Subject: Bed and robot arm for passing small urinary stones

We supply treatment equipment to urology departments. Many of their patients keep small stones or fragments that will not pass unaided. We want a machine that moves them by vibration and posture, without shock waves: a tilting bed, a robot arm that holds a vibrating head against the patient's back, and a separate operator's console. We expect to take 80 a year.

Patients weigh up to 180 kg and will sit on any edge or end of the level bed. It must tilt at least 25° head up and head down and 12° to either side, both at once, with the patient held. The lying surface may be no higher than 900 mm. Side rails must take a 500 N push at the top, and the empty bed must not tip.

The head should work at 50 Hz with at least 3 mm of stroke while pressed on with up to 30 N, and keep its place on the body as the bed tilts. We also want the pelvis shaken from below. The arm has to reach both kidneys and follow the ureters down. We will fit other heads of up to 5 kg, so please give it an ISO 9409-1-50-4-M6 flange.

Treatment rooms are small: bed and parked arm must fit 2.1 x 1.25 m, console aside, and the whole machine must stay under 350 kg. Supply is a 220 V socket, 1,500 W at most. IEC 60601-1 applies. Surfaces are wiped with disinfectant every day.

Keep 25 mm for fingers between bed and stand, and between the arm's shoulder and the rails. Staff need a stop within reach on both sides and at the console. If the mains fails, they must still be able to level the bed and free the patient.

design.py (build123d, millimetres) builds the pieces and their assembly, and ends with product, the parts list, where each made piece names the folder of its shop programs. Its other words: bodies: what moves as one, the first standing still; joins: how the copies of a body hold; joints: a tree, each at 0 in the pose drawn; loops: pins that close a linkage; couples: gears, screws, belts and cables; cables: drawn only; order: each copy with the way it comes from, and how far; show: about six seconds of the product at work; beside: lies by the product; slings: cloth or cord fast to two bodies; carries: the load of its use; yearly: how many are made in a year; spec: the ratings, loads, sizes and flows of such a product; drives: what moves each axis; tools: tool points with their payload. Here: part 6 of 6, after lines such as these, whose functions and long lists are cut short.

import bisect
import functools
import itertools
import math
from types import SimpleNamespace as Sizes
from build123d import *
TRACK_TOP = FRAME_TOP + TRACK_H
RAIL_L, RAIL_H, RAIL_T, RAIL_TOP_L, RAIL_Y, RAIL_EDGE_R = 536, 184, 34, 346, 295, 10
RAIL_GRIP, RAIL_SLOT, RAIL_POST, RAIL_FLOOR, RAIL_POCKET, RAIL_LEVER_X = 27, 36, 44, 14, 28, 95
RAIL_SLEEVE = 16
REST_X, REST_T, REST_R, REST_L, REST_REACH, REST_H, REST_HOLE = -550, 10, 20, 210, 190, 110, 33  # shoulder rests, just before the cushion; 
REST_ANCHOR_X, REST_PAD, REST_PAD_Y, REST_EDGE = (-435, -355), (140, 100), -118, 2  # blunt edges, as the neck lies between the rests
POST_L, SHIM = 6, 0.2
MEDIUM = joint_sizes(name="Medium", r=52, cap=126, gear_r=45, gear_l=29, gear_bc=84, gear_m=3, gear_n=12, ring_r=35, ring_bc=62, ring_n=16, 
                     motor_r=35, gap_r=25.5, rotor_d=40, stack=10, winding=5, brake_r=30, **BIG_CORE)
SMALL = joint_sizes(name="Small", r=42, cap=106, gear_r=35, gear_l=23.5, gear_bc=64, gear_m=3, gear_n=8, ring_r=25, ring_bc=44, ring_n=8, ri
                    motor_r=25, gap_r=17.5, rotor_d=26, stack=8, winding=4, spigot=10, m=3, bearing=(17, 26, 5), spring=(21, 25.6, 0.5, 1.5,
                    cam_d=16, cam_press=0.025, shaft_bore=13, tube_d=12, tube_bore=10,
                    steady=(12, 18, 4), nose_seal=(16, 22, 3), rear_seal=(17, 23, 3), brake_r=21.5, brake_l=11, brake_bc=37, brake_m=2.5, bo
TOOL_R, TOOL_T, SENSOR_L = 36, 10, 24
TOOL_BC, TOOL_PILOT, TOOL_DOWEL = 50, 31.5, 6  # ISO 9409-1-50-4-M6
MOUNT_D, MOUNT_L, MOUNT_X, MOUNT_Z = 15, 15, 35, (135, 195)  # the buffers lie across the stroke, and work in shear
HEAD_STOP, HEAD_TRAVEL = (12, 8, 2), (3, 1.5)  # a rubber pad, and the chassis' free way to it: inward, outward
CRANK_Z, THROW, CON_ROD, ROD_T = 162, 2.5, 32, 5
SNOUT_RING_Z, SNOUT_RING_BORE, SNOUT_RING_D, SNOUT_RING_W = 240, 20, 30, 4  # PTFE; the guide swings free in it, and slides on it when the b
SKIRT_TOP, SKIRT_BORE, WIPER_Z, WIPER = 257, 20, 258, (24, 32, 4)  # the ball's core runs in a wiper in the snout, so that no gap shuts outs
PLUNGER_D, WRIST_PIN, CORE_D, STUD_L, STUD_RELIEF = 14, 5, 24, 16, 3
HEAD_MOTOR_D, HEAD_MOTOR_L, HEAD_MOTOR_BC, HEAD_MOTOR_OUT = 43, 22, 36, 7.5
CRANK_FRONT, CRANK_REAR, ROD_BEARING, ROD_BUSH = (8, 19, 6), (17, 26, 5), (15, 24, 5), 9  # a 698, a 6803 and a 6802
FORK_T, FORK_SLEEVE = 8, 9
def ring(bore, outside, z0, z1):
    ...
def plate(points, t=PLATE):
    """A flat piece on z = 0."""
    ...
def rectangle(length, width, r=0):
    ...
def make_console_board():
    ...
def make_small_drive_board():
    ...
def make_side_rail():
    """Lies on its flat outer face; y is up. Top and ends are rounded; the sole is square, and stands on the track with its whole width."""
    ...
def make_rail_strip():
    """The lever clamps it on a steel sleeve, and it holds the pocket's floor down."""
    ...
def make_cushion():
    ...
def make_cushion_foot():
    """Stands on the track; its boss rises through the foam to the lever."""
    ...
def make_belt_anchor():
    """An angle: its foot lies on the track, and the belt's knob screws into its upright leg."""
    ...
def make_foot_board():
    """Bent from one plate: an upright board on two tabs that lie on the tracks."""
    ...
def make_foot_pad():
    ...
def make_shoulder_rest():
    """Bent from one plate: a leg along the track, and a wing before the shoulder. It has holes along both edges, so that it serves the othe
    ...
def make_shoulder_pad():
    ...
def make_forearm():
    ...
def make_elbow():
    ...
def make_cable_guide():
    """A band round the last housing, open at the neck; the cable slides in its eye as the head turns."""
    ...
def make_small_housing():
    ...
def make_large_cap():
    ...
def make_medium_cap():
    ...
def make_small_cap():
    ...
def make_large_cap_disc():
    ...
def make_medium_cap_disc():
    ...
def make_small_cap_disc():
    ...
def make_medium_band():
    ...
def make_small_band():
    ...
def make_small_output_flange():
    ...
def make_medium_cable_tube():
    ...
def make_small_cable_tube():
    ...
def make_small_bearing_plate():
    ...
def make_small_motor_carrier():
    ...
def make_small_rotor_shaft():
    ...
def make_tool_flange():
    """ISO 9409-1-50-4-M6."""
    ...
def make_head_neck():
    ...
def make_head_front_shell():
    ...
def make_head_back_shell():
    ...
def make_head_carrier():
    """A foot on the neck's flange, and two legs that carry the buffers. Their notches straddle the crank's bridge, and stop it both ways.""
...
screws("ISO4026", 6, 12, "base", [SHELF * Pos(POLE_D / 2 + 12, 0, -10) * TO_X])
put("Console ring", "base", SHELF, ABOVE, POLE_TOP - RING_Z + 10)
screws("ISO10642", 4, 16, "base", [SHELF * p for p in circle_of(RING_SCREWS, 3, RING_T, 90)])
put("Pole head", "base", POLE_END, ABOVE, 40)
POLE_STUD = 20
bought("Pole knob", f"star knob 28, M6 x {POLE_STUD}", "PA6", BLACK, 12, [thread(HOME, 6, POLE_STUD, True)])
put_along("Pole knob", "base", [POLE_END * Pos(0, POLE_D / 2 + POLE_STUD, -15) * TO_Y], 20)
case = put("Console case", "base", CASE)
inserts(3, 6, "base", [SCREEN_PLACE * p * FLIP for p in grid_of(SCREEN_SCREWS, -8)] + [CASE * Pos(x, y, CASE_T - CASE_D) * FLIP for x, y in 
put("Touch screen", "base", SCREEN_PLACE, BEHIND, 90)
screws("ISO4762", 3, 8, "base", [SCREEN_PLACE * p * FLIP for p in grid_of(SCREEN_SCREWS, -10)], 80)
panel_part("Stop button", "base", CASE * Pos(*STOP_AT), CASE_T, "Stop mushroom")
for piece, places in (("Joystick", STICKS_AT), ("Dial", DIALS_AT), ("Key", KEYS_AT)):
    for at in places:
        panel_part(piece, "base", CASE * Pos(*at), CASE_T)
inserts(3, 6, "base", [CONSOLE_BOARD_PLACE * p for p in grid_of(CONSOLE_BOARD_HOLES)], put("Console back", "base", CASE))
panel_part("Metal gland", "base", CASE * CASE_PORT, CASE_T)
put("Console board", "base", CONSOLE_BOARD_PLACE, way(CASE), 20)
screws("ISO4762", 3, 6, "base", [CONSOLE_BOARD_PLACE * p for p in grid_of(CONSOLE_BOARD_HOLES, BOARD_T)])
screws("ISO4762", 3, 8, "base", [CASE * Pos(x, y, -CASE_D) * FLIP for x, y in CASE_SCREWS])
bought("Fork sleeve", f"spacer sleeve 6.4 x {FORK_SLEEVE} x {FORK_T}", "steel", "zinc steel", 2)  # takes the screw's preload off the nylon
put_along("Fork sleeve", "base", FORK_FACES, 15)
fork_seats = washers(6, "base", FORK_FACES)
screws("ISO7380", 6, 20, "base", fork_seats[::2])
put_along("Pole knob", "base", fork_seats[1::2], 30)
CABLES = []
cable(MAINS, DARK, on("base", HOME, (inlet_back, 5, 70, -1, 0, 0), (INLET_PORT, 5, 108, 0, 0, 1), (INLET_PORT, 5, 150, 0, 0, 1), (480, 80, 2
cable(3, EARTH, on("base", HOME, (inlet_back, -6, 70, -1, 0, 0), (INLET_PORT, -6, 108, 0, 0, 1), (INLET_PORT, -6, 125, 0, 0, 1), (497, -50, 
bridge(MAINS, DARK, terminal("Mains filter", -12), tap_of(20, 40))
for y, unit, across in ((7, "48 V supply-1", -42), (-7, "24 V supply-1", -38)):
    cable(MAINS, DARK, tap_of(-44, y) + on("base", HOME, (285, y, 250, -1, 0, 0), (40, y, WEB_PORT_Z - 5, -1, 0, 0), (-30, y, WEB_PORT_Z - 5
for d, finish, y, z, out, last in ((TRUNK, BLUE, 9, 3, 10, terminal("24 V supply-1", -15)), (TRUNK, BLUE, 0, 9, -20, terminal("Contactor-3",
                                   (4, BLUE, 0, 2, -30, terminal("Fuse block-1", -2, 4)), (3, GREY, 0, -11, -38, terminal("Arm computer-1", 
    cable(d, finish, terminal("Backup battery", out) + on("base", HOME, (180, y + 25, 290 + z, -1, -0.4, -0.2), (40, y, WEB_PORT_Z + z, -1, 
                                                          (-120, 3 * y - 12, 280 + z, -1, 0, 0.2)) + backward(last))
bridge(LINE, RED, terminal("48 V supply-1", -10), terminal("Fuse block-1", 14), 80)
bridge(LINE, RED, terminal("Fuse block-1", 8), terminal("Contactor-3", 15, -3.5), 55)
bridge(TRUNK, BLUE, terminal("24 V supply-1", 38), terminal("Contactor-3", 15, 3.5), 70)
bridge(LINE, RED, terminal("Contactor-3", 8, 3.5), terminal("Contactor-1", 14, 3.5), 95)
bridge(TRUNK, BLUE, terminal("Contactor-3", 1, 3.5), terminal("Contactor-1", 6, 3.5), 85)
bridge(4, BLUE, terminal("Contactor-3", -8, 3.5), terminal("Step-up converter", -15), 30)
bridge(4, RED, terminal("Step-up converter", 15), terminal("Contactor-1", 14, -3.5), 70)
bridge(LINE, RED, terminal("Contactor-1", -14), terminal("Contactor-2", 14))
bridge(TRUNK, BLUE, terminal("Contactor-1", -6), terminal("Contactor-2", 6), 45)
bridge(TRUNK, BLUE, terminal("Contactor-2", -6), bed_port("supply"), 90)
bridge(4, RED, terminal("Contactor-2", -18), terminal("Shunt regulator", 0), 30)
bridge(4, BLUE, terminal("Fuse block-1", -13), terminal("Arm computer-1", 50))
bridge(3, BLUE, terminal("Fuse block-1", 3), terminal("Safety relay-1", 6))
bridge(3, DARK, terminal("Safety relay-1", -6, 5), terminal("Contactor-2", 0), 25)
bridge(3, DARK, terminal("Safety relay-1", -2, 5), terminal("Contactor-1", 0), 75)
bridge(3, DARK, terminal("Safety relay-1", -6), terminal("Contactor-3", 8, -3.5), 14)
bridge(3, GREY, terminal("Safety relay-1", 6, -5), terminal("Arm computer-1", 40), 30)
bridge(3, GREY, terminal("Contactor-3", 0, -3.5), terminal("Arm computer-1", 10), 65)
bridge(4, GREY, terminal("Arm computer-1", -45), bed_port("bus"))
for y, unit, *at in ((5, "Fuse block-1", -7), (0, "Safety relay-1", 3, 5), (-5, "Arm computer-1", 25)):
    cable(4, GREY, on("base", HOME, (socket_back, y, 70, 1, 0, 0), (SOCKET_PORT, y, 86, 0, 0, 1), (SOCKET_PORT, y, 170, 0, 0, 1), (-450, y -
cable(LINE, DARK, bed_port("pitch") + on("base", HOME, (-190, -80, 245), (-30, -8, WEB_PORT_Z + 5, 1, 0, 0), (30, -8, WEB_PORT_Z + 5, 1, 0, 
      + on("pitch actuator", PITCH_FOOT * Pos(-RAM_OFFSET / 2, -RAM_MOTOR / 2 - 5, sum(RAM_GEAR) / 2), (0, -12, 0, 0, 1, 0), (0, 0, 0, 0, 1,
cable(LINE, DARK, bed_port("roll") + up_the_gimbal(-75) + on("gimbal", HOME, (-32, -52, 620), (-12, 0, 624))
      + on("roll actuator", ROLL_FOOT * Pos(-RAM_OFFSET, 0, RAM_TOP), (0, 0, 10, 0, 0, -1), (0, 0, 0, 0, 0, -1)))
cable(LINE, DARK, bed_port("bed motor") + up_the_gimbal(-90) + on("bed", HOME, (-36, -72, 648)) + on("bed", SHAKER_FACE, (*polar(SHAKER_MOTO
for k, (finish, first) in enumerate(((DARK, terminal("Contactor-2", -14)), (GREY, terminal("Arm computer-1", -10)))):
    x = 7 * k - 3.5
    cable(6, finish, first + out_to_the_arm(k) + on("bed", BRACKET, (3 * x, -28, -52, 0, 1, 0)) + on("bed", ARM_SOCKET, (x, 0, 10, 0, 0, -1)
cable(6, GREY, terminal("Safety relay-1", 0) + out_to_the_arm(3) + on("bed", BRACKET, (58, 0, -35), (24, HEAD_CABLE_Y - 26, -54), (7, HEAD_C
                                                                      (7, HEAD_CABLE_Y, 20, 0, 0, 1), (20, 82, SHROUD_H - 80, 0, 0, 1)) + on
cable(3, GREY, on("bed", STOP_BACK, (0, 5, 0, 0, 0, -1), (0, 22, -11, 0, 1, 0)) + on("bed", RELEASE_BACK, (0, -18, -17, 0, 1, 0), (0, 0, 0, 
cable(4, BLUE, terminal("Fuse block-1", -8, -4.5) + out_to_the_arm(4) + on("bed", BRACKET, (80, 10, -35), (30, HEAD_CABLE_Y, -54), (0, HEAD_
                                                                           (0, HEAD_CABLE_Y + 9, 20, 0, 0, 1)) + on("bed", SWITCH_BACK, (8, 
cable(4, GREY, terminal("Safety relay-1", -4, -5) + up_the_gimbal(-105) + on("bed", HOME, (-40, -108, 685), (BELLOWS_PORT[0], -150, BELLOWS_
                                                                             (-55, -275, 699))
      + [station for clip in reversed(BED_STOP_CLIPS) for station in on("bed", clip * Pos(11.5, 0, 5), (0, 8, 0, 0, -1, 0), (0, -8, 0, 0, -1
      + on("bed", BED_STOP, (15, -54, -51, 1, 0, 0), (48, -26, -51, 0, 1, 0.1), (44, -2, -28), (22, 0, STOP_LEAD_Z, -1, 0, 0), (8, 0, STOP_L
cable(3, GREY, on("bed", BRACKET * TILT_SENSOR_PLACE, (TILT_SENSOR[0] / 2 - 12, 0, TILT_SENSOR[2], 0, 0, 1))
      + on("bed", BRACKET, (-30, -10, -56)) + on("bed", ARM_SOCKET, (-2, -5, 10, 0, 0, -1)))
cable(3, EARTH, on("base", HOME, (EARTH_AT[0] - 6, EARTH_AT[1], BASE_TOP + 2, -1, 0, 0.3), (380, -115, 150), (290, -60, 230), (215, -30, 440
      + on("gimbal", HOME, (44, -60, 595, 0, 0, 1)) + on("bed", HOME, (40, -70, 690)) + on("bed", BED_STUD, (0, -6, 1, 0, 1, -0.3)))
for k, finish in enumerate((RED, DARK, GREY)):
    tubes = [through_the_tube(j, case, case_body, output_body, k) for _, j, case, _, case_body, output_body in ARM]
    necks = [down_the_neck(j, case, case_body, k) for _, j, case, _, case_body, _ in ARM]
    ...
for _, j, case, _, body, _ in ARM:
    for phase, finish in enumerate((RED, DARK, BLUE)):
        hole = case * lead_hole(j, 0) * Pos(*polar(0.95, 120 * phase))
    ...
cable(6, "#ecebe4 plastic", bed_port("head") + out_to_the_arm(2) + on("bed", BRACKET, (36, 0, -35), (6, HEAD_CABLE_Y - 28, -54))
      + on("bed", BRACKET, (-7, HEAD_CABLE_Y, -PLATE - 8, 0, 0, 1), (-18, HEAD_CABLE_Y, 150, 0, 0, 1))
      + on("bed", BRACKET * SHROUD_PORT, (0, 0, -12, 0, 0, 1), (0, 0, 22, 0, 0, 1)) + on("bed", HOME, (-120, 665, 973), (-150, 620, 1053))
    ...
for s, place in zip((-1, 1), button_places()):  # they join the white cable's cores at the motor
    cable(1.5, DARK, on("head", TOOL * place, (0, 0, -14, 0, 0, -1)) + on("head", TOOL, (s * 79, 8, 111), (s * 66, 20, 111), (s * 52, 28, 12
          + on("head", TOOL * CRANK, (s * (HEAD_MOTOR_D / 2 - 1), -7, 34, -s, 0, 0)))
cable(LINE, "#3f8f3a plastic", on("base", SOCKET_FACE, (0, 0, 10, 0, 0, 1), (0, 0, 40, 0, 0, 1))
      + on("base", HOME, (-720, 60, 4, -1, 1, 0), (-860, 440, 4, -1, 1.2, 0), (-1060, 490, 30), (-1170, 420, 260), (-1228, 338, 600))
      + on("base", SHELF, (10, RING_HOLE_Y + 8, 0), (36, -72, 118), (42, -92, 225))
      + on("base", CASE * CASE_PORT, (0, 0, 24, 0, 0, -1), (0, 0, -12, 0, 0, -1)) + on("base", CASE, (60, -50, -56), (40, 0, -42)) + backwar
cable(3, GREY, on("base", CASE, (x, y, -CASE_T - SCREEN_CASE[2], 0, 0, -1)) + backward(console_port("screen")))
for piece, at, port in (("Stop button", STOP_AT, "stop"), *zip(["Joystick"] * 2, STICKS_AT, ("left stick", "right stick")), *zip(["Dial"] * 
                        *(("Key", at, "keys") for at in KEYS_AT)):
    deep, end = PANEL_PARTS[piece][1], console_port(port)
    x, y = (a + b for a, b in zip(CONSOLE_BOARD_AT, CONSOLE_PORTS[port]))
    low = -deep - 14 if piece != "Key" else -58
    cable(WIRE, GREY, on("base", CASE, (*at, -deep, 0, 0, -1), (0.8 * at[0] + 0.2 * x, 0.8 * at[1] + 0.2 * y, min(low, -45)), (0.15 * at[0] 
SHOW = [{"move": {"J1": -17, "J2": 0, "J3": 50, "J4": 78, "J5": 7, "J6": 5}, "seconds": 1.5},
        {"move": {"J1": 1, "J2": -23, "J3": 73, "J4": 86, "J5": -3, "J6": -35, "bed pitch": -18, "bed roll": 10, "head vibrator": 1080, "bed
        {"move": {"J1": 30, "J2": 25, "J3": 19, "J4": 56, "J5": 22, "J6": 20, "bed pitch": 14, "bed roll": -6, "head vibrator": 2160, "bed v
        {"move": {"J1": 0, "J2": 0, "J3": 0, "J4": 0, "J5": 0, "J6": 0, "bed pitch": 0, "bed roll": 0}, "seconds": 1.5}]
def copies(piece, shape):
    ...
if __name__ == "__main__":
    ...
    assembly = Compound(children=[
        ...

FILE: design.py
        *copies("Medium cable tube", make_medium_cable_tube()),  # Medium cable tube
        *copies("Medium flange seal", make_flange_seal(MEDIUM)),  # Medium flange seal
        *copies("Socket screw M3x16", make_screw("ISO4762", 3, 16)),  # Socket screw M3x16
        *copies("Medium output ring", make_output_ring(MEDIUM)),  # Medium output ring
        *copies("Medium band", make_medium_band()),  # Medium band
        *copies("Elbow", make_elbow()),  # Elbow

        *copies("Forearm", make_forearm()),  # Forearm
        *copies("Countersunk screw M3x10", make_screw("ISO10642", 3, 10)),  # Countersunk screw M3x10
        *copies("Small band", make_small_band()),  # Small band
        *copies("Small trim ring", make_cord_ring(2 * SMALL.sleeve_r - 2, 2)),  # Small trim ring
        *copies("Small motor carrier", make_small_motor_carrier()),  # Small motor carrier
        *copies("Small stator", make_stator_stack(SMALL)),  # Small stator
        *copies("Small windings", make_stator_windings(SMALL)),  # Small windings
        *copies("Small rotor shaft", make_small_rotor_shaft()),  # Small rotor shaft
        *copies("Small rotor", make_rotor_ring(SMALL)),  # Small rotor
        *copies("Inner ring 6803", make_bearing_ring(BEARINGS["6803"], False)),  # Inner ring 6803
        *copies("Outer ring 6803", make_bearing_ring(BEARINGS["6803"], True)),  # Outer ring 6803
        *copies("Wave spring 26", make_wave_spring(SMALL)),  # Wave spring 26
        *copies("Shim 26", make_washer(*SMALL.spring[:2], SHIM)),  # Shim 26
        *copies("Small bearing plate", make_small_bearing_plate()),  # Small bearing plate
        *copies("Shaft seal 17", make_lip_seal(*SMALL.rear_seal)),  # Shaft seal 17
        *copies("Small brake", make_brake(SMALL)),  # Small brake
        *copies("Small brake disc", make_brake_disc(SMALL)),  # Small brake disc
        *copies("Small motor ring", make_motor_ring(SMALL)),  # Small motor ring
        *copies("Small encoder reader", make_encoder_reader(SMALL)),  # Small encoder reader
        *copies("Socket screw M2.5x20", make_screw("ISO4762", 2.5, 20)),  # Socket screw M2.5x20
        *copies("Small flexspline", make_flexspline(SMALL)),  # Small flexspline
        *copies("Small rigid ring", make_rigid_ring(SMALL)),  # Small rigid ring
        *copies("Small wave generator", make_wave_generator(SMALL)),  # Small wave generator
        *copies("Small housing", make_small_housing()),  # Small housing
        *copies("Socket screw M3x30", make_screw("ISO4762", 3, 30)),  # Socket screw M3x30
        *copies("Small output flange", make_small_output_flange()),  # Small output flange
        *copies("Small cable tube", make_small_cable_tube()),  # Small cable tube
        *copies("Shaft seal 16", make_lip_seal(*SMALL.nose_seal)),  # Shaft seal 16
        *copies("Small flange seal", make_flange_seal(SMALL)),  # Small flange seal
        *copies("Inner ring 6701", make_bearing_ring(BEARINGS["6701"], False)),  # Inner ring 6701
        *copies("Outer ring 6701", make_bearing_ring(BEARINGS["6701"], True)),  # Outer ring 6701
        *copies("Small output ring", make_output_ring(SMALL)),  # Small output ring
        *copies("Small drive board", make_small_drive_board()),  # Small drive board
        *copies("Large cap", make_large_cap()),  # Large cap
        *copies("Button screw M3x12", make_screw("ISO7380", 3, 12)),  # Button screw M3x12
        *copies("Large cap disc", make_large_cap_disc()),  # Large cap disc
        *copies("Medium cap", make_medium_cap()),  # Medium cap
        *copies("Medium cap disc", make_medium_cap_disc()),  # Medium cap disc
        *copies("Small cap", make_small_cap()),  # Small cap
        *copies("Small cap disc", make_small_cap_disc()),  # Small cap disc
        *copies("Cable guide", make_cable_guide()),  # Cable guide
        *copies("Tool flange", make_tool_flange()),  # Tool flange
        *copies("Flange dowel", make_dowel(TOOL_DOWEL, 12)),  # Flange dowel
        *copies("Force sensor", make_force_sensor()),  # Force sensor
        *copies("Head neck", make_head_neck()),  # Head neck
        *copies("Socket screw M5x12", make_screw("ISO4762", 5, 12)),  # Socket screw M5x12
        *copies("Head chassis", make_head_chassis()),  # Head chassis
        *copies("Plunger bush", make_plunger_bush()),  # Plunger bush
        *copies("Snout ring", make_washer(SNOUT_RING_BORE, SNOUT_RING_D, SNOUT_RING_W)),  # Snout ring
        *copies("Head motor", make_motor(HEAD_MOTOR_D, HEAD_MOTOR_L, HEAD_MOTOR_BC, 3, HEAD_MOTOR_D + 1)),  # Head motor
        *copies("Head motor shaft", make_motor_shaft(HEAD_MOTOR_D, HEAD_MOTOR_L, HEAD_MOTOR_OUT)),  # Head motor shaft
        *copies("Coupling", make_coupling()),  # Coupling
        *copies("Set screw M3x3", make_screw("ISO4026", 3, 3)),  # Set screw M3x3
        *copies("Coupling disc", make_coupling_disc()),  # Coupling disc
        *copies("Plunger", make_plunger()),  # Plunger
        *copies("Dowel 3x10", make_dowel(3, 10)),  # Dowel 3x10
        *copies("Eccentric", make_eccentric()),  # Eccentric
        *copies("Connecting rod", make_connecting_rod()),  # Connecting rod
        *copies("Inner ring 6802", make_bearing_ring(BEARINGS["6802"], False)),  # Inner ring 6802
        *copies("Outer ring 6802", make_bearing_ring(BEARINGS["6802"], True)),  # Outer ring 6802
        *copies("Wrist pin bush", ring(WRIST_PIN + 0.03, ROD_BUSH, -ROD_T / 2, ROD_T / 2)),  # Wrist pin bush
        *copies("Inner ring 698", make_bearing_ring(BEARINGS["698"], False)),  # Inner ring 698
        *copies("Outer ring 698", make_bearing_ring(BEARINGS["698"], True)),  # Outer ring 698
        *copies("Wrist pin", make_dowel(WRIST_PIN, 12)),  # Wrist pin
        *copies("Crank bridge", make_crank_bridge()),  # Crank bridge
        *copies("Socket screw M4x30", make_screw("ISO4762", 4, 30)),  # Socket screw M4x30
        *copies("Head mount", make_rubber_mount(MOUNT_D, MOUNT_L, 4, 5)),  # Head mount
        *copies("Head carrier", make_head_carrier()),  # Head carrier
        *copies("Head stop", plate(rectangle(*HEAD_STOP[:2]), HEAD_STOP[2])),  # Head stop
        *copies("Head back shell", make_head_back_shell()),  # Head back shell

        *copies("Cable gland", make_gland()),  # Cable gland
        *copies("Wiper", make_lip_seal(*WIPER)),  # Wiper
        *copies("Head front shell", make_head_front_shell()),  # Head front shell
        *copies("Insert M3", make_insert(3, 6)),  # Insert M3
        *copies("Head button", make_panel_part(*PANEL_PARTS["Head button"])),  # Head button
        *copies("Socket screw M3x10", make_screw("ISO4762", 3, 10)),  # Socket screw M3x10
        *copies("Ball core", make_ball_core()),  # Ball core
        *copies("Contact ball", make_contact_ball()),  # Contact ball
        *copies("Rail sleeve", ring(8.4, RAIL_SLEEVE - 0.1, 0, RAIL_FLOOR)),  # Rail sleeve
        *copies("Side rail", make_side_rail()),  # Side rail
        *copies("Rail strip", make_rail_strip()),  # Rail strip
        *copies("Rail lever", make_clamping_lever(RAIL_STUD)),  # Rail lever
        *copies("Cushion", make_cushion()),  # Cushion
        *copies("Cushion foot", make_cushion_foot()),  # Cushion foot
        *copies("Cushion lever", make_clamping_lever(CUSHION_STUD)),  # Cushion lever
        *copies("Belt anchor", make_belt_anchor()),  # Belt anchor
        *copies("Countersunk screw M8x20", make_screw("ISO10642", 8, 20)),  # Countersunk screw M8x20
        *copies("Buckle", make_buckle()),  # Buckle
        *copies("Buckle button", make_buckle_button()),  # Buckle button
        *copies("Belt end", make_belt_end()),  # Belt end
        *copies("Head buckle belt", make_belt("Head buckle belt")),  # Head buckle belt
        *copies("Belt knob", make_star_knob(48, 8, KNOB_STUD)),  # Belt knob
        *copies("Foot buckle belt", make_belt("Foot buckle belt")),  # Foot buckle belt
        *copies("Belt tongue", make_belt_tongue()),  # Belt tongue
        *copies("Belt adjuster", make_belt_adjuster()),  # Belt adjuster
        *copies("Head tongue belt", make_belt("Head tongue belt", TONGUES[0])),  # Head tongue belt
        *copies("Foot tongue belt", make_belt("Foot tongue belt", TONGUES[1])),  # Foot tongue belt
        *copies("Foot board", make_foot_board()),  # Foot board
        *copies("Washer M8", make_washer(*WASHERS[8])),  # Washer M8
        *copies("Foot pad", make_foot_pad()),  # Foot pad
        *copies("Shoulder rest", make_shoulder_rest()),  # Shoulder rest
        *copies("Shoulder pad", make_shoulder_pad()),  # Shoulder pad
        *copies("Console base", make_console_base()),  # Console base
        *copies("Castor", make_castor_body()),  # Castor
        *copies("Castor wheels", make_castor_wheels()),  # Castor wheels
        *copies("Console pole", make_console_pole()),  # Console pole
        *copies("Set screw M6x12", make_screw("ISO4026", 6, 12)),  # Set screw M6x12
        *copies("Ring collar", make_ring_collar()),  # Ring collar
        *copies("Console ring", make_console_ring()),  # Console ring
        *copies("Pole head", make_pole_head()),  # Pole head
        *copies("Pole knob", make_star_knob(28, 6, POLE_STUD)),  # Pole knob
        *copies("Console case", make_console_case()),  # Console case
        *copies("Touch screen", make_touch_screen()),  # Touch screen
        *copies("Socket screw M3x8", make_screw("ISO4762", 3, 8)),  # Socket screw M3x8
        *copies("Joystick", make_panel_part(*PANEL_PARTS["Joystick"])),  # Joystick
        *copies("Panel nut M22", make_nut(22, *NUTS[22][1:])),  # Panel nut M22
        *copies("Dial", make_panel_part(*PANEL_PARTS["Dial"])),  # Dial
        *copies("Panel nut M10", make_nut(10, *NUTS[10][1:])),  # Panel nut M10
        *copies("Key", make_panel_part(*PANEL_PARTS["Key"])),  # Key
        *copies("Panel nut M8", make_nut(8, *NUTS[8][1:])),  # Panel nut M8
        *copies("Console back", make_console_back()),  # Console back
        *copies("Console board", make_console_board()),  # Console board
        *copies("Fork sleeve", ring(6.4, FORK_SLEEVE, -FORK_T, 0)),  # Fork sleeve
        *copies("Washer M6", make_washer(*WASHERS[6])),  # Washer M6
        *copies("Button screw M6x20", make_screw("ISO7380", 6, 20)),  # Button screw M6x20
    ])

product = {
    "name": "Robotic vibration lithecbole machine",
    "yearly": 80,
    "pieces": PIECES,
    "bodies": BODIES,
    "joins": JOINS,
    "joints": JOINTS,
    "loops": LOOPS,
    "couples": COUPLES,
    "drives": DRIVES,
    "tools": [{"on": "Tool flange-1", "at": point(TOOL, 0, 0, TOOL_T), "payload_kg": 5}],
    "cables": CABLES,
    "order": ORDER,
    "beside": ["Console base-1", *castors],
    "slings": [[bellows, "base", "bed"]],
    "carries": [{"on": ["Deck-1"], "newtons": 1800}],
    "show": SHOW,
    "spec": {"grams": 267000, "volts": 220, "watts": 1500,
             "loads": [{"on": "Foot board-1", "newtons": 900, "way": [1, 0, 0], "at": point(FOOT_BOARD, 0, 0, 108)},  # the patient's weight at full pitch
                       {"on": "Shoulder rest-1", "newtons": 450, "way": [-1, 0, 0], "at": point(PLACES["Shoulder rest"][0], REST_T, REST_PAD_Y, 0)},  # and head down; its twin bears as much
                       *({"on": f"Side rail-{k}", "newtons": 500, "way": [0, s, 0], "at": [0, s * RAIL_Y, TRACK_TOP + RAIL_H - RAIL_GRIP / 2]} for k, s in ((1, 1), (2, -1)))]},
}
